Hand-over after the visit to the rack-server customer.

They need a 750 W hot-swap power supply: a module that turns mains into 12 V and slides into the server from the hot aisle. Two share the load, so either can be changed while the server runs. Volume is 200,000 a year.

Their bay is fixed (mm):
- Case 86.4 wide, 38.5 high and 190.5 deep, measured back from the inlet's face. The bay's roof is 40.5 above the case's underside.
- The backplane socket takes a board edge 83.5 wide and 1.6 thick, 11 proud of the case, its underside 5 above the case's, with 2 x 32 contacts at 2.54.
- A mushroom boss in the roof, 51.4 from the left side, needs a slot 8.6 long, 3.7 wide at the neck and 6.2 at the head. It keeps out an inverted unit.
- The right wall has two catch openings, 14 apart about mid-height, front edges 7 behind the inlet's face, for 2.5 of engagement.
- Cords are IEC 60320 C13, so the inlet is C14, 10 A. Their managed cords carry three data contacts at 2 mm on one wide side, which we must read.

What they want:
- 100 to 240 V in; 12 V within 5% up to 62.5 A; 12 V standby at 2.5 A.
- At full load, ride through 10 ms without mains.
- Air leaves into the hot aisle, at most 12 K warmer at full load.
- No more than 1.05 kg, and nothing beyond 45 mm in front of the inlet's face, cord apart.
- One-handed removal without tools; 5 to 20 N to release; impossible with the cord in.
- A 100 N pull does no harm, locked or free.
- The case is earthed to the bay before the board's contacts meet.
- A green light shows that the output is good.
- IEC 62368-1, with 6.4 mm creepage from mains to output and at most 0.1 ohm from the inlet's earth to the case.

Indoor server rooms, running day and night.

The designer's answer:

I start with heat, because it decides the front. I budget 75 W of loss at full load from 100 V. A 12 K rise then needs 75 / (1.2 x 1005 x 0.012) = 5.2 l/s. The input is 825 W / 100 V = 8.3 A plus standby, inside the inlet's 10 A.

**A fan taller than the case**

A 36 mm fan would fit inside the case. A 40 mm one is 1.5 mm taller than the case itself. I estimate that a 40 x 40 x 28 fan of 25 CFM and 500 Pa moves about 6 l/s through this packed box. At the same speed a 36 mm fan has 81% of the pressure and 73% of the free flow, which on a straight fan curve gives about 5 l/s. That is too little, so the 40 mm fan goes in and the case gives way: floor and cover are cut out 41.6 wide round it, back to about 26 mm behind the inlet's face. The panel's screw ears reach 40.3 high, 0.2 under the bay's roof.

The fan's panel stands 6 mm ahead of the inlet's, which gives the board 6 mm more length. A moulded frame behind the fan closes the gap to the case. Air enters through ten vents of 13 x 10.4 in the rear; 6 l/s through 1,340 mm² is 4.5 m/s.

The inlet stands on end. Lying down, its 30.6 mm flange would run from x = 54.6 to 85.2, across the space that the latch needs beyond 80.1.

**Energy for 10 ms**

Full output for 10 ms is 7.5 J. Without a boost stage, 450 µF charged from 100 V mains holds ½ x 450 µF x 141² = 4.5 J in all. So a boost stage holds 400 V on three 150 µF capacitors. Falling from 390 V at the ripple's trough to 330 V they give 9.7 J, about 12 ms at 790 W. Two capacitors would give 8 ms.

A resonant half bridge follows. Half of 400 V over a 16:1:1 transformer is 12.5 V, close to what the rectifiers need. A small flyback makes the standby supply. The primary's controllers stand on their own upright card.

The boost transistor, its diode and the bridge shed 8 + 3 + 13 = 24 W into one aluminium comb, 63 long and 29 high. Its 0.016 m² at about 37 W/m²K gives 1.7 K/W, a rise of 41 K over the air. The two half-bridge transistors shed 8 W into 23 mm of the same extrusion.

On the output side, three tinned copper bars stand edge on to the air. Each is 22 x 1.5 mm, so 62.5 A is 1.9 A/mm² in its body. The board is FR4 with four layers of 3 oz copper, and I ask its layout for 7.4 mm between mains and output. A 0.4 mm polycarbonate film is folded round the board and another lies under the cover. A fold of the first makes a duct that keeps the fan, lamp and data leads out of the mains side.

**A latch that the cord locks**

A pivoted lever with a coil spring needs a pin and a spring seat in a few millimetres beside the inlet. One steel leaf, riveted inside the right wall, is spring, catches and lever together. It is 420 stainless, 0.8 thick and 11 wide along the spring, stamped soft and then hardened.

The catches stand 2.6 mm out of the case. With a preset of 3 degrees, and the thumb 75 mm from the rivets' heads, bringing them flush takes about 7 N. Stiffness goes with thickness cubed, so 1.2 mm strip would take about 24 N, too much. The panel's window stops the leaf after 4.3 mm, which leaves about 3 mm at the catches. The stress across the first rivet hole is then about 700 MPa, about half the yield of strip at 48 HRC; the hole's notch and fatigue are still to be worked out.

If somebody pulls a locked unit, the catches have 0.4 mm of play before they bear on the ends of their slots in the wall. Until then the leaf and its rivets carry the pull alone.

The thumb tab, PC-ABS moulded over the leaf, has a nub 0.3 mm from the side of a plug as wide as the inlet's mouth. With the cord in, the tab cannot travel far enough to free the catches.

The handle is a U of glass-filled nylon over the fan, only 5 mm thick so that it blocks little air. With 100 N in the middle of its bar, the moment is 100 x 44 / 4 = 1,100 N·mm. On a section modulus of 46 mm³ that is 24 MPa, about a quarter of the moist nylon's strength.

**Sheet, earth and tooling**

The case is galvanised steel, 0.8 thick: a base with the stepped front folded from it, and a cover. Going to 1.2 mm would add about 0.17 kg to 0.91 kg and miss the mass limit. At 200,000 a year a minute of laser and press brake per set is over 3,000 hours, so both parts come from progressive dies. That asks for one thickness, an inside radius of 0.8, reliefs at the bends, and threads in extruded collars.

Two phosphor bronze clips, 0.08 thick, stand 2.6 above the cover. The roof is 2.0 above it and presses them 0.6. They sit 35.6 behind the inlet's face, so they touch some 35 mm before home; the board's contacts meet only in the last 11. At home, the fan's ears keep the roof from crushing them.

Handle, tab, inlet body and the frame behind the fan are injection moulded, with draft on all but the thin tab and the handle's grip; the grip still needs it. Pins, solder tags and bars are stamped and plated; the clips are stamped and stay bare. The fan guard is formed wire, welded and then plated. The sinks are sawn from extrusion, drilled and tapped. Films and labels are cut on steel-rule dies. Fan, magnetics, capacitors, semiconductors, lamp, data contacts, standoffs, screws and rivets are bought.

**Order of assembly**

Standoffs, film, latch and lamp holder go into the base. The power devices are screwed to their sinks, the sinks to the board, and everything is soldered; the heavy parts are also bedded in silicone. The board slides in from the rear, because a cover tab on the right wall overhangs it, and takes six screws. The lamp follows. The inlet, wired on the bench, drops into its panel and its earth lug is screwed down. Then come the fan with its frame, the guard and four screws. The cover carries its film and clips, goes straight down, traps the inlet and takes five screws. Handle and labels finish the unit.

**Check against the brief**

- Case, board edge and key slot: met as drawn; the edge's 2 x 32 contacts aren't in the model yet. The catches stand 2.6 out but are 14.2 apart, not 14. Under the roof the fan's ears have only 0.2 mm, which tolerances can use up. Both stay open until the customer gives the openings' height and the bay's least height.
- C14 inlet and data contacts: provided. Input current is within 10 A at 100 V; running up to 240 V is to be tested.
- 12 V within 5%: to be tested. I estimate a peak of about 12.6 V at start, right at the limit, so the soft start must be made gentler.
- Standby 2.5 A: the flyback is rated 3 A; to be tested.
- Two units on one load: an isolation switch ahead of the card edge is to block reverse current, but isn't in the model yet; sharing and a change in service are to be tested.
- 10 ms: about 12 ms by calculation with nominal capacitors, but 9.8 ms at their usual tolerance of -20%, a miss even before ageing. They must be larger.
- Air: about 10 K at the estimated 6 l/s; to be tested. The frame behind the fan covers the top 2.5 mm of its bore, because the case is lower than the fan.
- Mass: 0.91 kg of the 1.05 kg allowed; small board parts not yet modelled must be added.
- Projection: met, 36.6 mm of 45 at the handle.
- Release: about 7 N, no tools, blocked by the cord; the tab's thumb face is 26 mm from the handle, within one hand's reach. Force to be tested.
- 100 N: 24 MPa in the handle's bar by calculation; its foot, its screws and the locked latch are to be tested.
- Earthing before contact: met.
- Green light: fitted; that it follows the output is to be tested.
- IEC 62368-1: to be tested. Creepage: 7.4 mm asked of the layout, to be confirmed on the routed board. Earth resistance: to be tested.
- 200,000 a year: the processes suit it; not costed.
- Day and night: the lives of fan and capacitors must still be worked out, from the temperatures inside at full load.

One more weak spot: the bars' legs and the short copper necks at the devices' pads carry a higher current density than the bars, so their temperature needs measuring.

design.py (build123d, millimetres) builds the pieces and their assembly, and ends with product, the parts list, where each made piece names the folder of its shop programs. Its other words: bodies: what moves as one, the first standing still; joins: how the copies of a body hold; joints: a tree, each at 0 in the pose drawn; stops: copies that meet at the end of a range; cables: drawn only; order: each copy with the way it comes from, and how far; show: about six seconds of the product at work; part_of: the larger machine; limbs: a latch, tab or flap that bends as part of its piece; yearly: how many are made in a year; spec: the ratings, loads, sizes and flows of such a product; turn: leaves its place by turning; tools: tool points with their payload. Part 1 of 2:

FILE: design.py
"""750 W hot-swap server power supply. x across, y from the inlet's panel to the card edge, z up."""
import math

from build123d import *


W, L, H = 86.4, 190.5, 38.5
T, R = 0.8, 0.8  # sheet, inside bend radius
B = T + R
DIE_ROLL = 0.2  # punched from outside, the cut edges are rounded there and the burr lies inside
UNDER = H - T  # the cover's underside
EDGE = W - T - 0.1  # the cover's edge beside the right wall
STEP_X, STEP_Y, STEP_END = 54, -6, 11  # the fan's panel stands forward
RELIEF = 1
WELL_X0, WELL_X1, WELL_Y = 3.4, 45, 26.3  # the fan is taller than the case
WELL_LIP, WELL_RELIEF = 3, 1.4  # the cover turns down behind the fan
COVER_SCREWS = [(49.5, -0.7), (81.6, 14), (81.6, 51)]
REAR_SCREW = (184, 30.5)  # y, z: one in each side
TAB = 9  # screw tabs
COLLAR_H = 1
SINK_D, SINK_HOLE = 5.5, 4.4  # countersinks
TONGUES = [(9.4, 22.3), (27, 36.4), (45.2, 54.6), (137.7, 156)]  # of the cover, on the right wall
WALL_TOPS = [(56, 137.2), (174.5, L)]  # where that wall is flush with the cover
LUG_Y, LUG_DEEP = (103.7, 112.7), 6  # the cover's locating lug
KEY_X, KEY_Y, KEY_NECK, KEY_HEAD = 51.4, 183.4, 3.7, (6.2, 3)  # slot for the bay's mushroom boss
RECESSES = [((27.9, 105), (48.8, 120)), ((62.2, 42), (12, 34))]  # middle, size
RECESS_DEEP, RECESS_R = 0.3, 1.5
VENT, VENT_PITCH, VENT_Z, GRILLE_Z = (13, 10.4), (15.6, 12), 21.8, 8.8
CLIP_X, CLIP_W, CLIP_T, CLIP_R = (15.1, 33.2), 4.4, 0.08, 0.16
CLIP_Y, CLIP_SPAN, CLIP_SLOT = 35.6, 7.2, (4.8, 2)
CLIP_H = 2.6  # 0.8 over the fan's ears, which keep the bay's roof from pressing it further

# Fan 40 x 28, holes of 3.5 at 32, and its guard
FAN_X, FAN_Z, FAN_S, FAN_T, FAN_P = 24.2, 20.2, 40, 28, 32
FAN_BORE, FAN_HUB, FAN_PILOT, FAN_ARM = 38, 23, 3.5, 3
OPENING, EAR = 38.6, 8.3  # the panel's air opening and its four screw ears
WIRE, RINGS, GUARD_H, EYE_R, WIRE_R = 1.2, (16.5, 28.5), 5, 2.7, 1.8
LAMP_X, LAMP_Y, LAMP_Z, LAMP_HOLE = 48.3, STEP_Y + 7, 30.4, 6.2

# Handle
GRIP_Z, GRIP_T, GRIP_X0, GRIP_OUT, GRIP_BAND, GRIP_R = H / 2, 5, 1.3, 30.6, 8.6, 15.4
RIM, WEB, RIB, RIB_PITCH, RIB_ANGLE = 1.2, 1.6, 1.1, 9.2, 50
BOSS_W, BOSS_L, BOSS_H, CHEEK_H, SIDE_EAR_H = 8.2, 8.6, 6.6, 11.4, 8
SIDE_SCREW_Y = STEP_Y - BOSS_L / 2
FOOT_X, FOOT_Z, FOOT_T = 49.4, 13.3, 2.4
DRAFT = 1

# Inlet: IEC 60320 C14, stood on end
INLET_X, INLET_Z = 66.6, H / 2
MOUTH, MOUTH_DEEP, INLET_WALL, FLANGE, FLANGE_T = (16.3, 24.25), 17, 1.6, (24, 30.6), 3
SEAT_X0, SEAT_X1, SEAT_H = INLET_X - 9.9, INLET_X + 9.9, 27.7
PIN_W, PIN_T, PIN_SHANK, PIN_GRIP, SPIGOT, PIN_HEAD = 4, 2, 3, 4.5, 2.4, (3.4, 0.7)
TAG_W, TAG_T, TAG_X, TAG_L, TAG_EYE, SHRINK_L = 4.8, 0.8, 4.4, 8.5, 2, 10  # solder tags
PIN_FLOOR = MOUTH_DEEP - FLANGE_T
MAINS_PINS, EARTH_PIN = [(2, 7), (2, -7)], (-2, 0)
MAINS_L, EARTH_L = 12, 15
PORT_W, PORT_L, PORT_Y, GROOVE = 7, 9, 0.8, 0.9  # data contacts; the groove that takes the panel

# Latch: x = 0 is the inside of the right wall
LATCH_Z, LEAF_T, LEAF_R, LEAF_H = H / 2, 0.8, 1.2, 15
LEAF_GAP, PIP, PIP_Y = LEAF_R - T, (4, 4), 2.5  # a pip holds the leaf off the wall, so that only the ramps stand out
WINDOW_X, WINDOW_H = 80.1, 17.2
CATCH_Y, CATCH_L, CATCH_OUT = 7, 7.5, 2.6
JOG_X, JOG_Y = -7.75, -10.2
ROOT_Y, SEAT_Y, DIMPLE, DIMPLE_H, RIVET_D, RIVET_PITCH = 44, 59.5, (15, 7.5), 1.5, 2.5, 7.5
RIVET_Y = (SEAT_Y - RIVET_PITCH / 2, SEAT_Y + RIVET_PITCH / 2)
THUMB_Y, THUMB_L, THUMB_H, THUMB_T = -12.4, 18.4, 18.4, 4
SWING = math.degrees(math.atan((W - T - LEAF_GAP - LEAF_T - WINDOW_X) / ROOT_Y))

# Main board and what stands on it
PCB_Z, PCB_T, PCB_X0, PCB_Y0, PCB_NOTCH = 5, 1.6, 2.6, 28.5, (57, 33)
PCB_TOP = PCB_Z + PCB_T
CARD_W, CARD_OUT, FINGERS, PITCH = 83.5, 11, 32, 2.54
POSTS = [(9.5, 33.5), (78.5, 96), (78.5, 37.5), (38, 152.5), (8.4, 180.5), (79.6, 183)]
POST_D, EARTH_POST, EARTH_POST_D, EARTH_M = 4.2, (51.5, 22), 5.4, 3.5  # IEC 62368-1: an earth screw of 3.5 for 10 A
SPINE_X, SPINE, SINK_W, SINK_H, SINK_FOOT, FIN, FINS = 51.5, 4, 16, 29, 4.5, 1, 7
TOP_FIN, ROOF_FIN, SINK_RELIEF = 12, 7, (2, 4)  # the top fin stays clear of an earthing clip, the foot of the devices' leads
FIN_PITCH = (SINK_H - SINK_FOOT) / FINS
DEVICE_Z = SINK_FOOT + 3.5 * FIN_PITCH - FIN / 2  # screws end between two fins
FOOT_SCREW_X = -(SINK_W + SPINE) / 2
BOOST_SINK, SWITCH_SINK = (33, 96, (41, 54, 82), (43, 88)), (97.5, 120.5, (103, 115), (102, 116))  # from, to, devices, feet
TAB_T, BRIDGE_T = 2.7, 3.5
CORE_Z, MAIN_CORE, STANDBY_CORE = 2.5, (32, 22, 25), (20.5, 14, 20)  # PQ32/25 and PQ20/20, on their bobbins
BAR_L, BAR_H, BAR_T = 18, 22, 1.5
CONTROL_X, CONTROL_Y, CONTROL_L, CONTROL_H = 30.4, 61.5, 58, 24
HEADERS = {16.5: "REPORT HALT FB VCC CS GDB GDA PG",  # of the card, from its middle; with 8 and 9 pins it goes in one way only
           -15.2: "PG HEAT LINE VSENSE RN PG GPFC RELAY VCC"}
LEADS = {  # x, y and diameter of each lead, in the order of its numbers
    "Switch": [(2.7, -PITCH, 0.9), (6.5, 0, 0.9), (2.7, PITCH, 0.9)],
    "Boost diode": [(2.7, -PITCH, 0.9), (2.7, PITCH, 0.9)],
    "Bridge": [(2, k * PITCH, 1.2) for k in (3, 1, -1, -3)],
    "Filter choke": [(-7.5, -4.5, 1.2), (-7.5, 4.5, 1.2), (7.5, -4.5, 1.2), (7.5, 4.5, 1.2)],
    "Boost choke": [(7, 3.5, 1.2), (7, -3.5, 1.2)],
    "Bulk capacitor": [(5, 0, 1.8), (-5, 0, 1.8)],
    "Main transformer": [(x, -15.2, 1.2) for x in (-10, 10)] + [(x, 15.2, 2) for x in (-14.5, -11, -6.5, -3, 4, 7.5, 11, 14.5)],
    "Standby transformer": [(x, -10.2, 0.8) for x in (7.5, 2.5, -2.5, -7.5)] + [(x, 10.2, 0.8) for x in (-2.5, 2.5)],
    "Bus bar": [(0, 3.8 * k, 2.5) for k in range(-2, 3)],
    "Control card": [(PCB_T + 1.3, y + ((len(pins.split()) - 1) / 2 - k) * PITCH, 0.9) for y, pins in HEADERS.items() for k in range(len(pins.split()))],
    "Status lamp": [(PITCH / 2, 0, 0.6), (-PITCH / 2, 0, 0.6)],
}
SEATS = {
    "Switch": [(SPINE_X, y) for y in (BOOST_SINK[2][1], *SWITCH_SINK[2])],
    "Boost diode": [(SPINE_X, BOOST_SINK[2][0])],
    "Bridge": [(SPINE_X, BOOST_SINK[2][2])],
    "Filter choke": [(68, 70.5)],
    "Boost choke": [(18.5, 52.5)],
    "Bulk capacitor": [(17, 72.5 + 22.5 * k) for k in range(3)],
    "Main transformer": [(66.5, 138.5)],
    "Standby transformer": [(14.5, 141)],
    "Bus bar": [(50, 174.5), (74.3, 173), (62.8, 176)],  # return; shunts to isolation switch; switch to card edge
    "Control card": [(CONTROL_X, CONTROL_Y + CONTROL_L / 2)],
    "Status lamp": [(7, 161.2)],
}
LEAD_OUT, LEAD_PLAY = 1.4, 0.2
FOOT_SCREWS = [(SPINE_X + FOOT_SCREW_X, y) for y in BOOST_SINK[3] + SWITCH_SINK[3]]
MAINS_PLUG, FAN_PLUG, DATA_PLUG = (67, 39), (6.3, 168), (22.5, 187.1)
PLUG_Z, MAINS_PLUG_Z, MAINS_PITCH, FAN_LEAD_Z = PCB_TOP + 6, PCB_TOP + 11, 7.92, 29
FILM, FILM_R, FILM_H, FILM_END, FILM_STEP = 0.4, 0.6, 31.5, 189, 71
DUCT_X, DUCT_Y, DUCT_Z = 6.3, (35, 152), (27.5, 37)  # a fold of the liner keeps the low-voltage leads out of the mains side
SLEEVE_D, SLEEVE_X, SLEEVE_Y, SLEEVE_Z, FORK_X = 4, (5.8, 45), 28, 32.2, 17.7  # and a sleeve takes them there behind the fan
LABEL_T = 0.1

ON_Z = (Align.CENTER, Align.CENTER, Align.MIN)
UNDER_Z = (Align.CENTER, Align.CENTER, Align.MAX)


def profile(*corners):
    """A polygon; a third number rounds that corner."""
    with BuildSketch() as shape:
        Polygon(*[c[:2] for c in corners], align=None)
        for x, y, r in (c for c in corners if len(c) == 3):
            fillet(shape.vertices().sort_by_distance((x, y, 0))[0], r)
    return shape.sketch


def patch(x0, x1, y0, y1, r=0):
    return profile(*[(*c, r) if r else c for c in ((x0, y0), (x1, y0), (x1, y1), (x0, y1))])


def ribbon(points, t, r):
    """The section of bent strip, from its middle line."""
    points = [Vector(p) for p in points]
    ways = [(b - a).normalized() for a, b in zip(points, points[1:])]
    sides = {1: [], -1: []}
    for p, a, b in zip(points, ways[:1] + ways, ways + ways[-1:]):
        out, turn = (a + b).rotate(Axis.Z, 90) * (t / 2 / (1 + a.dot(b))), a.cross(b).Z
        for side, corners in sides.items():
            radius = [r if turn * side > 0 else r + t] if abs(turn) > 1e-6 else []
            corners.append((p.X + out.X * side, p.Y + out.Y * side, *radius))
    return profile(*sides[-1], *reversed(sides[1]))


def elbow(start, end, a, b, t=T, r=R):
    """A square bend about the axis from start to end, between the directions a and b."""
    normal = Vector(a).cross(Vector(b))
    with BuildPart() as bend:
        with BuildSketch(Plane(start, a, normal)):
            Circle(r + t)
            Circle(r, mode=Mode.SUBTRACT)
            Rectangle(r + t, r + t, align=Align.MIN, mode=Mode.INTERSECT)
        extrude(amount=(Vector(end) - Vector(start)).dot(normal))
    return bend.part


def frustum(plane, size, h):
    """One side of an emboss: a flat top h above the plane, and walls at 45 degrees."""
    with BuildPart() as form:
        with BuildSketch(plane.offset(h)):
            RectangleRounded(*size, RECESS_R)
        extrude(amount=-h, taper=-45)
    return form.part


def cut_edges(part, *planes):
    """The punched edges of the panels that lie in these planes."""  # without round holes and short edges that run into a bend
    bends = part.faces().filter_by(lambda f: f.radius and abs(f.radius - B) < 0.001)
    seams, ends = bends.edges(), bends.vertices()
    panels = part.faces().filter_by(lambda f: f.area > 20 and any(plane.contains(f.center()) for plane in planes))
    return [e for e in panels.edges() if not e.is_closed and e not in seams and (e.length > 30 or not any(v in ends for v in e.vertices()))]


LEFT, RIGHT, FRONT, BACK, DOWN, UP = (-1, 0, 0), (1, 0, 0), (0, -1, 0), (0, 1, 0), (0, 0, -1), (0, 0, 1)
FAN_HOLES = [(x * FAN_P / 2, z * FAN_P / 2) for x in (-1, 1) for z in (-1, 1)]
COLLARS = [((x, y, UNDER - T), DOWN) for x, y in COVER_SCREWS] + [((FOOT_X, STEP_Y + T, FOOT_Z), BACK), ((2 * T, *REAR_SCREW), RIGHT)]
COVER_COLLAR = ((W - 2 * T, *REAR_SCREW), LEFT)


def make_base(rolled=True):
    front, fold, top = STEP_Y + B, UNDER - B, H - B
    tabs = [(y - TAB / 2, y + TAB / 2) for _, y in COVER_SCREWS[1:]]
    tab_x0, tab_x1 = WELL_X1 + 0.7, STEP_X - B
    jambs = [sorted(INLET_Z + side * z for z in (PORT_W / 2 + RELIEF, SEAT_H / 2 - 0.6)) for side in (-1, 1)]
    with BuildPart() as base:
        with BuildSketch():  # floor
            add(profile((T + B, front), (WELL_X0, front), (WELL_X0, WELL_Y, 1), (WELL_X1, WELL_Y, 1), (WELL_X1, front),
                        (tab_x1, front), (tab_x1, B), (W - B, B), (W - B, L), (T + B, L)))
            with Locations(*POSTS):
                Circle(POST_D / 2, mode=Mode.SUBTRACT)
            with Locations(EARTH_POST):
                Circle(EARTH_POST_D / 2, mode=Mode.SUBTRACT)
        extrude(amount=T)
        with BuildSketch(Plane.YZ.offset(T)):  # left wall, inside the cover's skirt
            add(patch(front, L, B, top))
        with BuildSketch(Plane.YZ.offset(W - T)):  # right wall
            add(patch(B, L, B, UNDER))
            for y0, y1 in WALL_TOPS:
                add(patch(y0, y1, B, H))
            for y0, y1 in tabs:
                add(patch(y0 - RELIEF, y1 + RELIEF, fold - 0.6, H), mode=Mode.SUBTRACT)
                add(patch(y0, y1, B, fold))
            with Locations((CATCH_Y + CATCH_L / 2, LATCH_Z)), GridLocations(0, LEAF_H - B, 1, 2):
                RectangleRounded(CATCH_L + 0.8, B + 1, 0.4, mode=Mode.SUBTRACT)
        extrude(amount=T)
        with BuildSketch(Plane.XZ.offset(-STEP_Y - T)):  # fan panel, in three leaves
            add(patch(T + B, FAN_X, B, top))
            add(patch(WELL_X1 - EAR, tab_x1, B, fold))
            add(patch(tab_x0 - RELIEF, tab_x0, fold - 0.6, H), mode=Mode.SUBTRACT)
            add(patch(0, FAN_X, GRIP_Z - CHEEK_H / 2 - 0.2, GRIP_Z + CHEEK_H / 2 + 0.2), mode=Mode.SUBTRACT)
            add(patch(WELL_X1 - RELIEF, WELL_X1, 0, B + 0.6), mode=Mode.SUBTRACT)
            inner = FAN_P / 2 - EAR / 2 + 0.2
            for x0, x1 in ((FAN_X - inner - EAR, FAN_X - inner), (FAN_X + inner, FAN_X + inner + EAR)):
                add(patch(x0, x1, FAN_Z + inner, FAN_Z + FAN_S / 2 + 0.1, 1.5))
                add(patch(x0, min(x1, WELL_X1 - RELIEF), 0.1, EAR, 1.2))
            with Locations((FAN_X, FAN_Z)):
                Circle(OPENING / 2, mode=Mode.SUBTRACT)
                Rectangle(2 * inner, 2 * H, mode=Mode.SUBTRACT)
                with Locations(*FAN_HOLES):
                    Circle(2.15, mode=Mode.SUBTRACT)
            with Locations((LAMP_X, LAMP_Z)):
                Circle(LAMP_HOLE / 2, mode=Mode.SUBTRACT)
        bands = [(B, LATCH_Z - WINDOW_H / 2), (LATCH_Z + WINDOW_H / 2, UNDER)]
        with BuildSketch(Plane.XZ.offset(-T)):  # inlet panel with the latch's window, and the lip under the inlet
            add(patch(SEAT_X1, W - B, 0.1, UNDER))
            add(patch(WINDOW_X, W, bands[0][1], bands[1][0]), mode=Mode.SUBTRACT)
            add(patch(SEAT_X0, SEAT_X1 - 0.2, B, INLET_Z - SEAT_H / 2))
            for z0, z1 in jambs:  # left of the inlet
                add(patch(STEP_X + R, SEAT_X0, z0, z1))
        extrude(amount=T)
        with BuildSketch(Plane.YZ.offset(STEP_X - T)):  # the step between the two panels; it also backs the data block
            add(patch(front, -R, B + RELIEF, fold - RELIEF))
            add(patch(-R - 0.6, 0, jambs[0][1], jambs[1][0]), mode=Mode.SUBTRACT)
            add(patch(front, STEP_END, INLET_Z - PORT_W / 2, INLET_Z + PORT_W / 2, 1))
        with BuildSketch(Plane.XY.offset(UNDER - T)):  # tabs for the cover's screws
            add(profile((tab_x0, front), (tab_x1, front), (tab_x1, 3.5, 1), (tab_x0, 3.5, 1)))
            for y0, y1 in tabs:
                add(profile((W - B, y0), (W - B, y1), (78, y1, 1), (78, y0, 1)))
        extrude(amount=T)
        add(elbow((T + B, front, B), (T + B, L, B), LEFT, DOWN))
        add(elbow((W - B, B, B), (W - B, L, B), RIGHT, DOWN))
        add(elbow((WELL_X1, front, B), (tab_x1, front, B), FRONT, DOWN))
        add(elbow((SEAT_X0, B, B), (SEAT_X1 - 0.2, B, B), FRONT, DOWN))
        add(elbow((tab_x0, front, fold), (tab_x1, front, fold), FRONT, UP))
        add(elbow((tab_x1, front, B + RELIEF), (tab_x1, front, fold - RELIEF), FRONT, RIGHT))
        for z0, z1 in ((B, GRIP_Z - CHEEK_H / 2 - 0.2), (GRIP_Z + CHEEK_H / 2 + 0.2, top)):
            add(elbow((T + B, front, z0), (T + B, front, z1), FRONT, LEFT))
        for z0, z1 in jambs:
            add(elbow((STEP_X + R, -R, z0), (STEP_X + R, -R, z1), LEFT, BACK))
        for z0, z1 in bands:
            add(elbow((W - B, B, z0), (W - B, B, z1), FRONT, RIGHT))
        for y0, y1 in tabs:
            add(elbow((W - B, y0, fold), (W - B, y1, fold), RIGHT, UP))
        seat = Plane((W - T, SEAT_Y, LATCH_Z), BACK, LEFT)  # sinks the rivets' heads
        add(frustum(seat, DIMPLE, DIMPLE_H))
        add(frustum(seat.offset(-T), DIMPLE, DIMPLE_H), mode=Mode.SUBTRACT)
        with Locations(seat), GridLocations(RIVET_PITCH, 0, 2, 1):
            Cylinder(RIVET_D / 2 + 0.05, 4 * DIMPLE_H, mode=Mode.SUBTRACT)
        for at, way in COLLARS:  # extruded and tapped M3
            with Locations(Plane(at, z_dir=way)):
                Cylinder(1.5 + T / 2, COLLAR_H, align=ON_Z)
                Cylinder(1.5, 2 * COLLAR_H, mode=Mode.SUBTRACT)
        with Locations(Plane((W, *REAR_SCREW), z_dir=RIGHT)):
            CounterSinkHole(SINK_HOLE / 2, SINK_D / 2, T, 90)
        if rolled:
            fillet(cut_edges(base.part, Plane.XY, Plane.YZ.offset(W), Plane.XZ, Plane.XZ.offset(-STEP_Y)), DIE_ROLL)
    return base.part

def make_cover(rolled=True):
    rear, fold, lug_x = L - B, H - B, W - T - B
    lip, notch, grille_x = (WELL_X0 + WELL_RELIEF, WELL_X1 - WELL_RELIEF), WELL_Y + B + 0.5, lug_x - RELIEF
    with BuildPart() as cover:
        with BuildSketch(Plane.XY.offset(UNDER)):
            add(profile((B, STEP_Y), (WELL_X0, STEP_Y), (WELL_X0, notch, 0.4), (WELL_X1, notch, 0.4), (WELL_X1, STEP_Y),
                        (STEP_X, STEP_Y, 0.5), (STEP_X, 0), (EDGE, 0), (EDGE, rear), (B, rear)))
            add(patch(*lip, WELL_Y + B, notch))
            for y0, y1 in TONGUES:
                add(patch(WELL_X1, W, y0, y1))
            add(patch(SEAT_X0 - RELIEF, SEAT_X1 + RELIEF - 0.2, 0, B + 0.5), mode=Mode.SUBTRACT)
            add(patch(SEAT_X0, SEAT_X1 - 0.2, B, 2 * B))
            add(patch(lug_x - 0.5, W, LUG_Y[0] - RELIEF, LUG_Y[1] + RELIEF), mode=Mode.SUBTRACT)
            add(patch(WELL_X1, lug_x, *LUG_Y))
            with Locations((KEY_X, KEY_Y)):
                SlotOverall(*KEY_HEAD, mode=Mode.SUBTRACT)
                n, m, y = KEY_NECK / 2, KEY_HEAD[0] / 2, rear - KEY_Y
                add(profile((-n, 0), (n, 0), (n, y - 1.5), (m, y), (-m, y), (-n, y - 1.5)), mode=Mode.SUBTRACT)
            with Locations(*[(x, CLIP_Y) for x in CLIP_X]), GridLocations(0, CLIP_SPAN + CLIP_SLOT[1], 1, 2):
                RectangleRounded(*CLIP_SLOT, 0.2, mode=Mode.SUBTRACT)
        with BuildSketch(Plane.YZ):  # skirt, with the handle's ear
            add(profile((STEP_Y, B, 0.8), (rear, B, 0.8), (rear, fold), (STEP_Y, fold)))
            add(patch(STEP_Y - BOSS_L + 0.3, 0, GRIP_Z - SIDE_EAR_H / 2, GRIP_Z + SIDE_EAR_H / 2, 1))
        with BuildSketch(Plane.YZ.offset(W - 2 * T)):
            add(profile((LUG_Y[0], fold), (LUG_Y[0], H - LUG_DEEP, 1), (LUG_Y[1], H - LUG_DEEP, 1), (LUG_Y[1], fold)))
            y = REAR_SCREW[0] - TAB / 2  # the grille's flange
            add(profile((rear, GRILLE_Z), (rear, fold - B), (y, fold - B, 1), (y, GRILLE_Z, 1)))
        with BuildSketch(Plane.XZ.offset(-WELL_Y - T)):
            add(patch(*lip, H - WELL_LIP, fold))
        with BuildSketch(Plane.XZ.offset(-T)):  # the lip that traps the inlet
            add(patch(SEAT_X0, SEAT_X1 - 0.2, INLET_Z + SEAT_H / 2, fold))
        key = (KEY_X - KEY_HEAD[0] / 2, KEY_X + KEY_HEAD[0] / 2)
        with BuildSketch(Plane.XZ.offset(-L)):  # rear grille
            add(patch(B + RELIEF, grille_x, GRILLE_Z, fold))
            add(patch(grille_x, lug_x, GRILLE_Z, fold - B))
            add(patch(*key, H - 3.6, H), mode=Mode.SUBTRACT)
            with Locations((W / 2, VENT_Z)), GridLocations(*VENT_PITCH, 5, 2):
                RectangleRounded(*VENT, 1, mode=Mode.SUBTRACT)
        extrude(amount=T)
        add(elbow((B, STEP_Y, fold), (B, rear, fold), LEFT, UP))
        add(elbow((lug_x, LUG_Y[0], fold), (lug_x, LUG_Y[1], fold), RIGHT, UP))
        add(elbow((SEAT_X0, B, fold), (SEAT_X1 - 0.2, B, fold), FRONT, UP))
        add(elbow((lip[0], WELL_Y + B, fold), (lip[1], WELL_Y + B, fold), FRONT, UP))
        add(elbow((lug_x, rear, GRILLE_Z), (lug_x, rear, fold - B), RIGHT, BACK))
        for x0, x1 in ((B + RELIEF, key[0]), (key[1], grille_x)):
            add(elbow((x0, rear, fold), (x1, rear, fold), BACK, UP))
        for middle, size in RECESSES:
            inside = Plane((*middle, UNDER), RIGHT, DOWN)
            add(frustum(inside, size, RECESS_DEEP))
            add(frustum(inside.offset(-T), size, RECESS_DEEP), mode=Mode.SUBTRACT)
        with Locations(*[(x, y, H) for x, y in COVER_SCREWS], *[facing((0, *at), LEFT) for at in ((SIDE_SCREW_Y, GRIP_Z), REAR_SCREW)]):
            CounterSinkHole(SINK_HOLE / 2, SINK_D / 2, T, 90)
        with Locations(facing(*COVER_COLLAR)):
            Cylinder(1.5 + T / 2, COLLAR_H, align=ON_Z)
            Cylinder(1.5, 2 * COLLAR_H, mode=Mode.SUBTRACT)
        if rolled:
            fillet(cut_edges(cover.part, Plane.XY.offset(H), Plane.YZ, Plane.XZ.offset(-L)), DIE_ROLL)
    return cover.part


def make_earthing_clip():
    """Origin: on the cover, midway between its two slots. A long hook pinches the bridge between them; the short one snaps under it, and sinks freely when the crown is pressed."""
    end, hook, snap = (CLIP_SPAN / 2 + d for d in (0.45, -0.9, -0.3))
    over, under = CLIP_T / 2 - 0.02, -T - CLIP_T / 2 + 0.02
    with BuildPart() as clip:
        with BuildSketch(Plane.YZ):
            add(ribbon([(-hook, under), (-end, under), (-end, over), (-hook, over), (0.6, CLIP_H), (end, CLIP_H - 0.8), (end, under), (snap, under)], CLIP_T, CLIP_R))
        extrude(amount=CLIP_W / 2, both=True)
    return clip.part


def make_latch_leaf():
    """Bent soft, then hardened and tempered as a spring. Drawn as fitted: free, it stands 3 degrees further out."""
    mid, root = -LEAF_GAP - LEAF_T / 2, -DIMPLE_H - LEAF_T / 2
    edge, end = LEAF_H / 2 - LEAF_T - LEAF_R, SEAT_Y + DIMPLE[0] / 2
    tip, tongue = THUMB_Y - THUMB_L + 2, THUMB_H / 2 - 2.2
    with BuildPart() as leaf:
        with BuildSketch():
            add(ribbon([(root, end), (root, ROOT_Y + 6.6), (mid, ROOT_Y + 1), (mid, JOG_Y), (JOG_X, JOG_Y), (JOG_X, tip)], LEAF_T, LEAF_R))
        extrude(amount=LEAF_H / 2, both=True)
        with BuildSketch(Plane.YZ):  # a narrow spring behind a wide nose
            y0, y1 = CATCH_Y - LEAF_R, THUMB_Y - 1
            half = [(end, edge, 1.5), (y0, edge), (y0, LEAF_H / 2, 0.5), (y1, LEAF_H / 2), (y1 - 1, tongue), (tip, tongue, 1.5)]
            add(profile(*half, *[(y, -z, *r) for y, z, *r in reversed(half)]))
            with Locations(*[(y, 0) for y in RIVET_Y]):
                Circle(RIVET_D / 2 + 0.05, mode=Mode.SUBTRACT)
            with Locations((THUMB_Y - THUMB_L / 2, 0)), GridLocations(0, 6, 1, 2):  # keys for the thumb tab
                Circle(1.5, mode=Mode.SUBTRACT)
        extrude(amount=10, both=True, mode=Mode.INTERSECT)
        for side in (-1, 1):  # two catches: square to the front, a ramp to the rear
            add(elbow((T, CATCH_Y, side * edge), (T, CATCH_Y + CATCH_L, side * edge), LEFT, (0, 0, side), LEAF_T, LEAF_R))
            with BuildSketch(Plane.XY.offset(side * (LEAF_H - LEAF_T) / 2)):
                out = T + CATCH_OUT
                add(profile((T, CATCH_Y), (out, CATCH_Y, 0.4), (out, CATCH_Y + 2.5, 3), (T, CATCH_Y + CATCH_L)))
            extrude(amount=LEAF_T / 2, both=True)
        face = Plane((-LEAF_GAP, PIP_Y, 0), BACK, RIGHT)
        add(frustum(face, PIP, LEAF_GAP))
        add(frustum(face.offset(-LEAF_T), PIP, LEAF_GAP), mode=Mode.SUBTRACT)
    return leaf.part


def make_thumb_tab():
    """Moulded over the leaf, and drawn about the same origin."""
    face = JOG_X + THUMB_T / 2
    with BuildPart() as stop:  # the domed thumb stop
        with BuildSketch():
            add(profile((face - 1, THUMB_Y), (face + 3.5, THUMB_Y - 0.2), (face + 3.5, THUMB_Y - 1.6), (face - 1, THUMB_Y - 3)))
        extrude(amount=THUMB_H / 2, both=True)
        with BuildSketch(Plane.XZ):
            with Locations((face + 3 - 13, 0)):
                Circle(13)
            Rectangle(2 * W, THUMB_H - 2, mode=Mode.INTERSECT)
        extrude(amount=THUMB_L, mode=Mode.INTERSECT)
    with BuildPart() as tab:
        with BuildSketch(Plane.YZ.offset(JOG_X)):
            tip, half = THUMB_Y - THUMB_L, THUMB_H / 2
            add(profile((THUMB_Y, -half), (THUMB_Y, half), (tip, half, 2), (tip, -half, 2)))
        extrude(amount=THUMB_T / 2, both=True)
        fillet([e for f in tab.faces().filter_by(Axis.X) for e in f.edges() if e.center().Y < THUMB_Y - 0.1], 0.8)
        add(stop.part)
        with BuildSketch(), Locations((JOG_X - THUMB_T / 2, THUMB_Y)):  # meets a fitted plug, which rides up its ramp
            add(profile((0.5, 0), (-0.8, 0), (-0.8, -1.5), (0, -5), (0.5, -5)))
        extrude(amount=2.5, both=True)
        with Locations(Plane.YZ.offset(face)), Locations((THUMB_Y - 11.5, 0)), GridLocations(2.4, 2, 5, 8):  # grip
            Cone(0.6, 0.3, 0.35, align=ON_Z)
        add(make_latch_leaf(), mode=Mode.SUBTRACT)
    return tab.part


def make_handle():
    """Origin: the left front corner of the case, at the handle's mid height."""
    x0, x1, out = GRIP_X0, STEP_X, -GRIP_OUT
    middle, half = (x0 + x1) / 2, GRIP_T / 2

    def u_shape(inset):
        return patch(x0 + inset, x1 - inset, out + inset, -out, GRIP_R - inset)

    with BuildSketch() as band:
        add(u_shape(0))
        add(u_shape(GRIP_BAND), mode=Mode.SUBTRACT)
        add(patch(0, x1, 0, -out), mode=Mode.SUBTRACT)
        add(patch(BOSS_W, middle, 1 - BOSS_L, 0), mode=Mode.SUBTRACT)  # clears the guard
    with BuildSketch() as pockets:
        add(u_shape(RIM))
        add(u_shape(GRIP_BAND - RIM), mode=Mode.SUBTRACT)
        add(patch(0, middle, -BOSS_L - 2.4, -out), mode=Mode.SUBTRACT)
        add(patch(middle, x1, -FOOT_T, -out), mode=Mode.SUBTRACT)
        with Locations((middle, out)), GridLocations(RIB_PITCH, 0, 3, 1):
            Rectangle(RIB, 2 * GRIP_BAND, mode=Mode.SUBTRACT)
        with Locations((x1, out + GRIP_R + RIB / 2)):
            Rectangle(2 * GRIP_BAND, RIB, mode=Mode.SUBTRACT)
        for x, angle in ((x0 + GRIP_R, 180 + RIB_ANGLE), (x1 - GRIP_R, -RIB_ANGLE)):
            with Locations(Location((x, out + GRIP_R), angle)):
                Rectangle(GRIP_R, RIB, align=(Align.MIN, Align.CENTER), mode=Mode.SUBTRACT)
    with BuildPart() as handle:
        extrude(band.sketch, amount=half, both=True)
        fillet([e for f in handle.faces().filter_by(Axis.Z) for e in f.edges() if e.center().Y < -BOSS_L - 1], 0.5)
        extrude(patch(0, BOSS_W, -BOSS_L, 1), amount=BOSS_H / 2, both=True, taper=DRAFT)  # screw boss
        extrude(patch(0, 3.6, -BOSS_L, 1), amount=CHEEK_H / 2, both=True, taper=DRAFT)
        with BuildSketch():  # the foot under the right leg
            add(patch(x1 - GRIP_BAND, x1, -FOOT_T, 1))
            add(patch(x1 - GRIP_BAND, FOOT_X - 2.9, -6, 0))
            add(patch(FOOT_X + 3.1, x1, -6, 0))
        extrude(amount=FOOT_Z - 3.4 - GRIP_Z, taper=DRAFT / 2)
        split(bisect_by=Plane.XZ, keep=Keep.TOP)
        for side in (-1, 1):
            extrude(pockets.sketch.moved(Location((0, 0, side * WEB / 2))), amount=side * half, mode=Mode.SUBTRACT)
        Box(2 * T, 2 * BOSS_L + 1, SIDE_EAR_H + 0.3, mode=Mode.SUBTRACT)  # takes the cover's ear
        with Locations(Plane((0, -BOSS_L / 2, 0), z_dir=RIGHT)):
            Cylinder(1.25, BOSS_W, align=ON_Z, mode=Mode.SUBTRACT)
        with Locations(Plane((FOOT_X, 0, FOOT_Z - GRIP_Z), z_dir=FRONT)):
            Cylinder(1.7, FOOT_T + 0.1, align=ON_Z, mode=Mode.SUBTRACT)
    return handle.part


def inlet_mouth():
    x, z = MOUTH[0] / 2, MOUTH[1] / 2
    return profile((x, -z, 2.5), (x, z, 2.5), (5 - x, z, 1), (-x, z - 5, 1), (-x, 5 - z, 1), (5 - x, -z, 1))


def make_inlet_body():
    """Origin: on the panel's face; the plug comes from +z."""
    deep, side = PIN_FLOOR + 2, MOUTH[0] / 2 + INLET_WALL
    with BuildPart() as body:
        with BuildSketch():
            RectangleRounded(*FLANGE, 1.5)
        extrude(amount=FLANGE_T, taper=DRAFT)
        fillet(body.edges().group_by(Axis.Z)[-1], 0.5)
        with BuildSketch():
            add(inlet_mouth())
            offset(amount=INLET_WALL)
        extrude(amount=-deep, taper=DRAFT / 2)
        with BuildSketch(Plane.XY.offset(-GROOVE)):  # ribs behind the panel on all four sides
            with Locations((side, 0)):
                Rectangle(2.8, 16)
            with Locations((-side, 0)), GridLocations(0, PORT_W + 5.6, 1, 2):
                Rectangle(2.8, 3)
            with Locations((1.5, 0)), GridLocations(0, MOUTH[1] + 2 * INLET_WALL, 1, 2):
                Rectangle(8, 2.8)
        extrude(amount=-1.5)
        with BuildSketch(Plane.XY.offset(-deep)):
            with Locations(*MAINS_PINS, EARTH_PIN):
                RectangleRounded(PIN_SHANK + 2.6, PIN_T + 2.6, 1)
        extrude(amount=deep - PIN_FLOOR - PIN_GRIP)
        with BuildSketch(Plane.XY.offset(-PIN_FLOOR)):
            add(inlet_mouth())
        extrude(amount=MOUTH_DEEP, taper=-DRAFT / 2, mode=Mode.SUBTRACT)
        with Locations(*[(x, y, -PIN_FLOOR) for x, y in (*MAINS_PINS, EARTH_PIN)]):
            Box(PIN_SHANK, PIN_T, 2 * PIN_GRIP, mode=Mode.SUBTRACT)
        with Locations((-side, 0, -PORT_Y)):  # window for the data contacts
            Box(2 * INLET_WALL + 0.2, PORT_W, PORT_L, align=UNDER_Z, mode=Mode.SUBTRACT)
    return body.part


def make_pin(length, staked=True):
    """Origin: its shoulder, on the inlet's floor. Behind the floor its spigot is staked over a solder tag."""
    a, b, c, head = PIN_W / 2, PIN_SHANK / 2 + 0.02, SPIGOT / 2, PIN_HEAD[0] / 2
    z = -PIN_GRIP - TAG_T
    end = [(c, z), (head, z), (head, z - PIN_HEAD[1])] if staked else [(c, z - PIN_HEAD[1] * head / c)]
    half = [(a - 0.8, length), (a, length - 1.5), (a, 0), (b, 0), (b, -PIN_GRIP), (c, -PIN_GRIP), *end]
    with BuildPart() as pin:
        with BuildSketch(Plane.XZ):
            add(profile(*half, *[(-x, z) for x, z in reversed(half)]))
        extrude(amount=PIN_T / 2, both=True)
    return pin.part


def make_mains_pin():
    return make_pin(MAINS_L)


def make_earth_pin():
    return make_pin(EARTH_L)


def make_solder_tag():
    """Origin: on the end of the pin's boss. The wire is hooked through the eye before it is soldered."""
    half = TAG_W / 2
    with BuildPart() as tag:
        with BuildSketch(Plane.XZ):
            add(ribbon([(-half, -TAG_T / 2), (TAG_X, -TAG_T / 2), (TAG_X, -TAG_L)], TAG_T, TAG_T))
        extrude(amount=half, both=True)
        fillet(tag.edges().filter_by(Axis.Z).group_by(Axis.X)[0], half - 0.2)
        fillet(tag.edges().filter_by(Axis.X).group_by(Axis.Z)[0], 1.5)
        Box(SPIGOT + 0.04, PIN_T + 0.04, 3 * TAG_T, mode=Mode.SUBTRACT)
        with Locations(Plane((TAG_X, 0, half - TAG_L), z_dir=RIGHT)):
            Cylinder(TAG_EYE / 2, 2 * TAG_T, mode=Mode.SUBTRACT)
    return tag.part


def make_shrink_sleeve():
    """As shrunk over a tag and its wire, about the tag's origin."""
    with BuildPart() as sleeve:
        with BuildSketch(Plane((TAG_X, 0, -2 * TAG_T))):
            SlotOverall(TAG_W + 1.4, 3.2, rotation=90)
            Rectangle(TAG_T - 0.04, TAG_W - 0.04, mode=Mode.SUBTRACT)
        extrude(amount=-SHRINK_L)
    return sleeve.part


def make_data_block():
    """Its nose lies in the inlet's window; its shoulders are shut in between the inlet and the base's step."""
    nose, shoulder, back = -MOUTH[0] / 2 - 0.2, -MOUTH[0] / 2 - INLET_WALL - 0.1, STEP_X - INLET_X + 0.2
    with BuildPart() as block:
        with BuildSketch(Plane.XY.offset(-PORT_Y - 0.1)):
            add(patch(back, nose, 0.1 - PORT_W / 2, PORT_W / 2 - 0.1))
            add(patch(back, shoulder, -1 - PORT_W / 2, PORT_W / 2 + 1))
        extrude(amount=0.2 - PORT_L)
    return block.part


def make_data_contacts():
    x, z = -MOUTH[0] / 2 - 0.2, -PORT_Y - 0.2
    with BuildPart() as contacts:
        with BuildSketch(*[Plane.XZ.offset(y) for y in (-2, 0, 2)]):
            add(profile((x, z), (x + 0.9, z - 1.4, 0.6), (x, z - 3.5)))
        extrude(amount=0.4, both=True)
    return contacts.part


def make_fan_frame():
    """Origin: the middle of the outlet face; the air leaves toward +z."""
    with BuildPart() as frame:
        with BuildSketch():
            RectangleRounded(FAN_S, FAN_S, 3)
        extrude(amount=-FAN_T)
        with BuildSketch(Plane.XY.offset(-FAN_ARM)):  # hollows between the corner ribs and the duct
            Rectangle(FAN_P, FAN_S)
            Rectangle(FAN_S, FAN_P)
            Circle(FAN_S / 2 + 0.6, mode=Mode.SUBTRACT)
            with Locations(*FAN_HOLES):
                Circle(3.6, mode=Mode.SUBTRACT)
        extrude(amount=FAN_ARM + 2 - FAN_T, mode=Mode.SUBTRACT)
        with BuildSketch():
            Circle(FAN_BORE / 2)
            with Locations(*FAN_HOLES):
                Circle(FAN_PILOT / 2)
        extrude(amount=-FAN_T, mode=Mode.SUBTRACT)
        with BuildSketch():  # the motor's base on its struts
            Circle(FAN_HUB / 2)
            with PolarLocations(FAN_BORE / 2 - 4, 4, 10):
                Rectangle(9, 1)
        extrude(amount=-FAN_ARM)
        with Locations((-FAN_S / 2, FAN_LEAD_Z - FAN_Z, 0)):  # way out for the leads
            Box(10, 4.4, 2.4, align=UNDER_Z, mode=Mode.SUBTRACT)
    return frame.part


def make_fan_rotor():
    front, back = -FAN_ARM - 0.5, 1 - FAN_T
    with BuildPart() as blade:
        for r, lean in ((FAN_HUB / 2 - 2.5, 25), (FAN_BORE / 2, 45)):
            with BuildSketch(Plane.YZ.offset(r)):
                with Locations((0, (front + back) / 2)):
                    Rectangle(1, 20, rotation=lean)
        loft()
        Cylinder(FAN_BORE / 2 - 0.5, FAN_T, align=UNDER_Z, mode=Mode.INTERSECT)
    with BuildPart() as rotor:
        with Locations((0, 0, front)):
            Cylinder(FAN_HUB / 2, front - back, align=UNDER_Z)
        fillet(rotor.edges().group_by(Axis.Z)[0], 1.5)
        with PolarLocations(0, 5):
            add(blade.part)
    return rotor.part


def make_fan_isolator():
    """Origin: the middle of the fan's back. It shuts the gap between the fan and the case."""
    wall, deep = 1.2, WELL_Y - 0.5 - (STEP_Y + T + FAN_T)
    x, y0, y1 = (WELL_X1 - WELL_X0) / 2 - 0.2, 0.2 - FAN_Z, H - 0.1 - FAN_Z
    with BuildPart() as frame:
        extrude(patch(-x, x, y0, y1, 1.5), amount=-deep, taper=DRAFT)
        extrude(patch(wall - x, x - wall, y0 + wall, y1 - wall, 0.6).moved(Location((0, 0, -wall))), amount=-deep, taper=-DRAFT, mode=Mode.SUBTRACT)
        with BuildSketch():
            Circle(FAN_BORE / 2)
            add(patch(-x, x, y0 + wall + 0.5, y1 - wall - 0.5), mode=Mode.INTERSECT)
        extrude(amount=-wall, mode=Mode.SUBTRACT)
        with Locations(*FAN_HOLES):  # pegs in the fan's holes; the case's cut-out keeps them in
            Cylinder(FAN_PILOT / 2 - 0.1, 3, align=ON_Z)
        y, z = SLEEVE_Z - FAN_Z, STEP_Y + T + FAN_T - SLEEVE_Y
        with BuildSketch(*[Plane.YZ.offset(side * FORK_X) for side in (-1, 1)]):  # two forks pinch the leads' sleeve
            r, tip = SLEEVE_D / 2 - 0.1, z - SLEEVE_D / 2
            add(profile((y - r - wall - 0.1, -wall), (y - r - wall, tip), (y + r + wall, tip), (y + r + wall + 0.1, -wall)))
            add(profile((y - r, tip), (y - r, z + r + 0.1, r - 0.4), (y + r, z + r + 0.1, r - 0.4), (y + r, tip)), mode=Mode.SUBTRACT)
        extrude(amount=wall / 2, both=True)
    return frame.part


def guard_leg_path():
    """From an eye under the upper screw, over the rings to the middle, and out to the lower screw."""
    low, way = WIRE / 2, Vector(1, 0).rotate(Axis.Z, 60)
    eye = Vector(FAN_P / 2, FAN_P / 2, low) + way.rotate(Axis.Z, 90) * EYE_R
    upper = [eye, eye - way * 4, Vector(10.6, 10.4, GUARD_H)]
    lower = [Vector(p.X, -p.Y, p.Z) for p in reversed(upper)]
    with BuildLine() as path:
        FilletPolyline(*upper, (1.1, 0, GUARD_H), *lower, radius=WIRE_R)
        JernArc(eye, way, EYE_R, -270)
        JernArc(lower[-1], (way.X, -way.Y), EYE_R, 270)
    return path.wire()


def make_guard_leg():
    path = guard_leg_path()
    with BuildPart() as leg:
        with BuildSketch(Plane(path @ 0, z_dir=path % 0)):
            Circle(WIRE / 2)
        sweep(path=path)
    return leg.part


def make_ring(d):
    with BuildPart() as ring:
        Torus(d / 2, WIRE / 2)
    return ring.part


def make_inner_ring():
    return make_ring(RINGS[0])


def make_outer_ring():
    return make_ring(RINGS[1])


def make_lamp():
    with BuildPart() as lamp:
        Cylinder(2.9, 1, align=ON_Z)
        Cylinder(2.5, 8.6, align=ON_Z)
        fillet(lamp.edges().sort_by(Axis.Z)[-1], 2.4)
        with GridLocations(PITCH, 0, 2, 1):
            Box(0.5, 0.5, 4, align=UNDER_Z)
    return lamp.part


def make_lamp_holder():
    """Origin: on the panel's face. Its groove takes the lamp's flange."""
    r, barb, flange = LAMP_HOLE / 2 - 0.05, LAMP_HOLE / 2 + 0.3, STEP_Y - LAMP_Y
    with BuildPart() as holder:
        with BuildSketch(Plane.XZ):
            add(profile((2.52, flange + 1), (2.92, flange + 1), (2.92, flange), (2.55, flange), (2.9, flange - 0.9), (r, flange - 0.9), (barb, flange),
                        (barb, -T - 0.1), (r, -T - 0.1), (r, 0), (3.7, 0), (3.7, 0.3), (r - 0.1, 0.3), (2.52, -1.5)))
        revolve()
        with Locations((0, 0, -1.5)):  # slit, so that the barbs can close
            Box(2 * LAMP_HOLE, 1.6, 8, align=UNDER_Z, mode=Mode.SUBTRACT)
    return holder.part


def make_label(face):
    with BuildPart() as label:
        extrude(face, amount=LABEL_T)
    return label.part


def make_rating_label():
    w, length = RECESSES[0][1]
    return make_label(RectangleRounded(w - 0.6, length - 0.8, RECESS_R))


def make_hub_label():
    return make_label(Circle(FAN_HUB / 2 - 1))


def make_revision_label():
    return make_label(RectangleRounded(6.6, 3.6, 0.5))

def make_liner():
    x0, x1, z = 2 * T + FILM / 2, W - T - FILM / 2, T + FILM / 2
    with BuildPart() as liner:
        with BuildSketch(Plane.XZ.offset(-PCB_Y0)):
            add(ribbon([(DUCT_X, DUCT_Z[1]), (x0, DUCT_Z[0]), (x0, z), (x1, z), (x1, FILM_H)], FILM, FILM_R))
        extrude(amount=PCB_Y0 - FILM_END)
        with BuildSketch(Plane.YZ):  # the duct's ends
            add(patch(0, DUCT_Y[0], DUCT_Z[0] - 1, H))
            add(patch(DUCT_Y[1], L, DUCT_Z[0] - 1, H))
        extrude(amount=W / 2, mode=Mode.SUBTRACT)
        with BuildSketch(Plane.YZ.offset(W - 3)):  # passes under the latch and the grille's flange
            add(patch(0, FILM_STEP, 10.5, H, 2))
            add(patch(REAR_SCREW[0] - TAB, 2 * L, GRILLE_Z - 1, H, 2))
        extrude(amount=3, mode=Mode.SUBTRACT)
        with BuildSketch():
            add(patch(PCB_NOTCH[0] + 2, W, 0, PCB_NOTCH[1] - 2))
        extrude(amount=H, mode=Mode.SUBTRACT)
        with BuildSketch():
            with Locations(*POSTS):
                Circle(POST_D / 2 + 0.2)
        extrude(amount=2, mode=Mode.SUBTRACT)
    return liner.part


def make_top_liner():
    with BuildPart() as liner:
        with BuildSketch():
            add(patch(PCB_X0, 77, PCB_Y0, 160, 2))
            add(patch(CLIP_X[0] - CLIP_W, CLIP_X[1] + CLIP_W, 0, CLIP_Y + CLIP_SPAN, 2), mode=Mode.SUBTRACT)  # the clips sink in here
        extrude(amount=FILM)
    return liner.part


def make_main_board():
    x0, x1, c0, c1 = PCB_X0, W - PCB_X0, (W - CARD_W) / 2, (W + CARD_W) / 2
    with BuildPart() as board:
        with BuildSketch():
            add(profile((x0, PCB_Y0), (PCB_NOTCH[0], PCB_Y0), (*PCB_NOTCH, 1), (x1, PCB_NOTCH[1]), (x1, L - 0.5), (c1, L + 1),
                        (c1, L + CARD_OUT, 1), (c0, L + CARD_OUT, 1), (c0, L + 1), (x0, L - 0.5)))
            with Locations(*POSTS, *FOOT_SCREWS):
                Circle(1.6, mode=Mode.SUBTRACT)
            for name, seats in SEATS.items():
                for x, y, d in LEADS[name]:
                    with Locations(*seats), Locations((x, y)):
                        Circle((d + LEAD_PLAY) / 2, mode=Mode.SUBTRACT)
        extrude(amount=PCB_T)
    return board.part


def make_control_card():
    with BuildPart() as card:
        Box(CONTROL_L, CONTROL_H, PCB_T, align=Align.MIN)
    return card.part


def sink_section():
    """The comb extrusion; the devices lie on x = 0, under two more fins."""
    back, high = SINK_RELIEF
    tops = [SINK_H - k * FIN_PITCH for k in range(FINS)]
    corners = [(-SINK_W, SINK_FOOT), (-SINK_W, 0), (-back, 0), (-back, high), (0, high)]
    for z in tops[1::-1]:
        corners += [(0, z - FIN), (ROOF_FIN, z - FIN), (ROOF_FIN, z)] + [(0, z)] * (z < SINK_H)
    for z in tops:
        tip = -SINK_W if z < SINK_H else -TOP_FIN
        corners += [(tip, z), (tip, z - FIN), (-SPINE, z - FIN), (-SPINE, z - FIN_PITCH)]
    return profile(*[(x, z, 0.4) for x, z in corners])


def make_sink(y0, y1, devices, feet):
    with BuildPart() as sink:
        with BuildSketch(Plane.XZ):
            add(sink_section())
        extrude(amount=y0 - y1)
        with Locations(*[Plane((0, y - y0, DEVICE_Z), z_dir=RIGHT) for y in devices]):
            Hole(1.5, SPINE + 2)
        with Locations(*[Plane((FOOT_SCREW_X, y - y0, 0), z_dir=DOWN) for y in feet]):
            Hole(1.5, SINK_FOOT + 1)
    return sink.part


def make_boost_sink():
    return make_sink(*BOOST_SINK)


def make_switch_sink():
    return make_sink(*SWITCH_SINK)


def make_bus_bar():
    """It lies along the current and the air, and is the cooling fin of the transistors beside it."""
    with BuildPart() as bar:
        with BuildSketch(Plane.YZ):
            add(profile((-BAR_L / 2, 0), (BAR_L / 2, 0), (BAR_L / 2, BAR_H, 1.5), (-BAR_L / 2, BAR_H, 1.5)))
            for _, y, d in LEADS["Bus bar"]:
                half = math.sqrt(d ** 2 - BAR_T ** 2) / 2
                add(patch(y - half, y + half, -PCB_T - LEAD_OUT, 0))
        extrude(amount=BAR_T / 2, both=True)
    return bar.part


def leads(name, up=1):
    """The leads of a bought part, through the board; z = 0 is the board's top."""
    return [Solid.make_cylinder(d / 2, up + PCB_T + LEAD_OUT, Plane((x, y, -PCB_T - LEAD_OUT))) for x, y, d in LEADS[name]]


def make_device(name):
    """TO-220, fully insulated."""
    flat = (Align.MIN, Align.CENTER, Align.MIN)
    with BuildPart() as device:
        with Locations((0, 0, DEVICE_Z - 12.6)):
            Box(TAB_T, 10.2, 15.9, align=flat)
            Box(4.7, 10.2, 9.2, align=flat)
            Box(LEADS[name][1][0] + 0.5, 1.3, 0.6, align=flat)
        with Locations(Plane((0, 0, DEVICE_Z), z_dir=RIGHT)):
            Cylinder(1.6, 10, mode=Mode.SUBTRACT)
        add(leads(name, DEVICE_Z - 12.3))
    return device.part


def make_bridge():
    """GBU case: the bevelled corner stands over the plus lead."""
    with BuildPart() as bridge:
        with BuildSketch(Plane.YZ):
            add(profile((-11, 2), (11, 2), (11, 17.5), (8, 20.5), (-11, 20.5)))
            with Locations((0, DEVICE_Z)):
                Circle(1.7, mode=Mode.SUBTRACT)
        extrude(amount=BRIDGE_T)
        add(leads("Bridge", 3))
    return bridge.part


def make_choke(name, d, wide, foot, axis):
    """A wound toroid, upright on its header."""
    with BuildPart() as choke:
        with Locations(Plane((0, 0, d / 2 + 0.8), z_dir=axis)):
            Cylinder(d / 2, wide)
            Cylinder(d / 6, wide, mode=Mode.SUBTRACT)
        fillet(choke.edges().filter_by(GeomType.CIRCLE), d / 8)
        Box(*foot, 2, align=ON_Z)
        add(leads(name))
    return choke.part


def make_transformer(name, core, coil, bobbin):
    """A taped ferrite core round its winding, on a bobbin."""
    with BuildPart() as transformer:
        Box(*bobbin, CORE_Z, align=ON_Z)
        with Locations((0, 0, CORE_Z + core[2] / 2)):
            Box(*core)
            Cylinder(coil / 2, core[2] * 0.65)
        add(leads(name))
    return transformer.part


def make_bulk_capacitor():
    with BuildPart() as can:
        Cylinder(11, 25, align=ON_Z)
        fillet(can.edges().sort_by(Axis.Z)[-1], 1)
        add(leads("Bulk capacitor"))
    return can.part


def make_screw(d, length, head, high):
    """Cross-recessed: a pan head, or an undercut countersunk one if high is 0."""
    r, h = d / 2, head / 2
    top = [(0, high), (h * 0.6, high), (h, high * 0.6, high / 2), (h, 0), (r, 0)] if high else [(0, 0), (h, 0), (h - 0.6, -0.6), (r, -0.6)]
    with BuildPart() as screw:
        with BuildSketch(Plane.XZ):
            add(profile(*top, (r, 0.35 - length), (r - 0.35, -length), (0, -length)))
        revolve()
        for plane in (Plane.XZ, Plane.YZ):
            with BuildSketch(plane):
                add(profile((-h * 0.58, high), (-0.4, high - 1.6), (0.4, high - 1.6), (h * 0.58, high)))
            extrude(amount=0.35, both=True, mode=Mode.SUBTRACT)
    return screw.part


def make_sleeve(outside, bore, high):
    with BuildPart() as sleeve:
        Cylinder(outside / 2, high, align=ON_Z)
        Cylinder(bore / 2, high, align=ON_Z, mode=Mode.SUBTRACT)
    return sleeve.part


def make_rivet():
    grip = T + LEAF_T
    with BuildPart() as rivet:
        with BuildSketch(Plane.XZ):
            with BuildLine():
                RadiusArc((0, 1.5), (2.2, 0), 2.4)
                Polyline((2.2, 0), (RIVET_D / 2, 0), (RIVET_D / 2, -grip), (2.2, -grip))
                RadiusArc((2.2, -grip), (0, -grip - 1.5), 2.4)
                Line((0, -grip - 1.5), (0, 1.5))
            make_face()
        revolve()
    return rivet.part


def make_earth_lug():
    with BuildPart() as lug:
        with BuildSketch():
            Circle(3.3)
            add(patch(-5, 0, -1.4, 1.4))
            Circle(EARTH_M / 2 + 0.1, mode=Mode.SUBTRACT)
        extrude(amount=0.75)
        with Locations(Plane((-4.2, 0, 1.65), z_dir=LEFT)):
            Cylinder(1.65, 5, align=ON_Z)
    return lug.part


def facing(at, way):
    return Plane(at, z_dir=way).location


def front(x, y, z):
    """Upright, with +z toward the aisle."""
    return Location((x, y, z), (90, 0, 0))


def seated(name):
    return [Location((x, y, PCB_TOP)) for x, y in SEATS[name]]


if __name__ == "__main__":
    fan, guard, inlet = front(FAN_X, STEP_Y + T, FAN_Z), front(FAN_X, STEP_Y, FAN_Z), front(INLET_X, 0, INLET_Z)
    latch, rings = Location((W - T, 0, LATCH_Z)), guard * Location((0, 0, GUARD_H - WIRE + 0.04))
    tags = [inlet * Location((x, y, -PIN_FLOOR - PIN_GRIP), 0 if x > 0 else 180) for x, y in (*MAINS_PINS, EARTH_PIN)]
    m3x6, m3x8, flush = make_screw(3, 6, 5.6, 2.4), make_screw(3, 8, 5.6, 2.4), make_screw(3, 4, SINK_D, 0)
    devices = [(TAB_T, y) for _, y in SEATS["Switch"] + SEATS["Boost diode"]] + [(BRIDGE_T, SEATS["Bridge"][0][1])]
    assembly = Compound(children=[
        Location() * make_base(),  # Base-1
        Location() * make_cover(),  # Cover-1
        *[at * flush for at in [Location((x, y, H)) for x, y in COVER_SCREWS] + [facing((0, *REAR_SCREW), LEFT), facing((W, *REAR_SCREW), RIGHT)]],  # Cover screw
        *[Location((x, CLIP_Y, H)) * make_earthing_clip() for x in CLIP_X],  # Earthing clip
        Location((*RECESSES[0][0], H - RECESS_DEEP)) * make_rating_label(),  # Rating label-1
        front(LAMP_X + 0.5, STEP_Y, 24) * make_revision_label(),  # Revision label-1
        latch * make_latch_leaf(),  # Latch leaf-1
        latch * make_thumb_tab(),  # Thumb tab-1
        *[facing((W - DIMPLE_H, y, LATCH_Z), RIGHT) * make_rivet() for y in RIVET_Y],  # Rivet
        Location((0, STEP_Y, GRIP_Z)) * make_handle(),  # Handle-1
        facing((0, SIDE_SCREW_Y, GRIP_Z), LEFT) * make_screw(3, 8, SINK_D, 0),  # Side screw-1
        front(FOOT_X, STEP_Y - FOOT_T + 0.05, FOOT_Z) * m3x6,  # Handle screw-1
        inlet * make_inlet_body(),  # Inlet body-1
        *[inlet * Location((x, y, -PIN_FLOOR)) * make_mains_pin() for x, y in MAINS_PINS],  # Mains pin
        inlet * Location((*EARTH_PIN, -PIN_FLOOR)) * make_earth_pin(),  # Earth pin-1
        *[at * make_solder_tag() for at in tags],  # Solder tag
        *[at * make_shrink_sleeve() for at in tags],  # Shrink sleeve
        inlet * make_data_block(),  # Data block-1
        inlet * make_data_contacts(),  # Data contacts-1
        fan * make_fan_frame(),  # Fan frame-1
        fan * make_fan_rotor(),  # Fan rotor-1
        fan * make_hub_label(),  # Hub label-1
        fan * Location((0, 0, -FAN_T)) * make_fan_isolator(),  # Fan isolator-1
        facing((SLEEVE_X[0], SLEEVE_Y, SLEEVE_Z), RIGHT) * make_sleeve(SLEEVE_D, SLEEVE_D - 1, SLEEVE_X[1] - SLEEVE_X[0]),  # Lead sleeve-1
        *[guard * Rotation(0, 0, turn) * make_guard_leg() for turn in (0, 180)],  # Guard leg
        rings * make_inner_ring(),  # Inner ring-1
        rings * make_outer_ring(),  # Outer ring-1
        *[guard * Location((x, y, WIRE)) * make_screw(4, 10, 7, 2.7) for x, y in FAN_HOLES],  # Fan screw
        front(LAMP_X, STEP_Y, LAMP_Z) * make_lamp_holder(),  # Lamp holder-1
        front(LAMP_X, LAMP_Y, LAMP_Z) * make_lamp(),  # Status lamp-1
        *[Location(at) * make_sleeve(POST_D + 0.09, 3, PCB_Z) for at in POSTS],  # Standoff
        Location(EARTH_POST) * make_sleeve(EARTH_POST_D + 0.09, EARTH_M, PCB_Z),  # Earth standoff-1
        Location((*EARTH_POST, PCB_Z), 180) * make_earth_lug(),  # Earth lug-1
        Location((*EARTH_POST, PCB_Z + 0.75)) * make_sleeve(7, EARTH_M + 0.2, 0.6),  # Toothed washer-1
        Location((*EARTH_POST, PCB_Z + 1.35)) * make_screw(EARTH_M, 6, 7, 2.6),  # Earth screw-1
        Location() * make_liner(),  # Liner-1
        Location((0, 0, UNDER - RECESS_DEEP - FILM)) * make_top_liner(),  # Top liner-1
        Location((0, 0, PCB_Z)) * make_main_board(),  # Main board-1
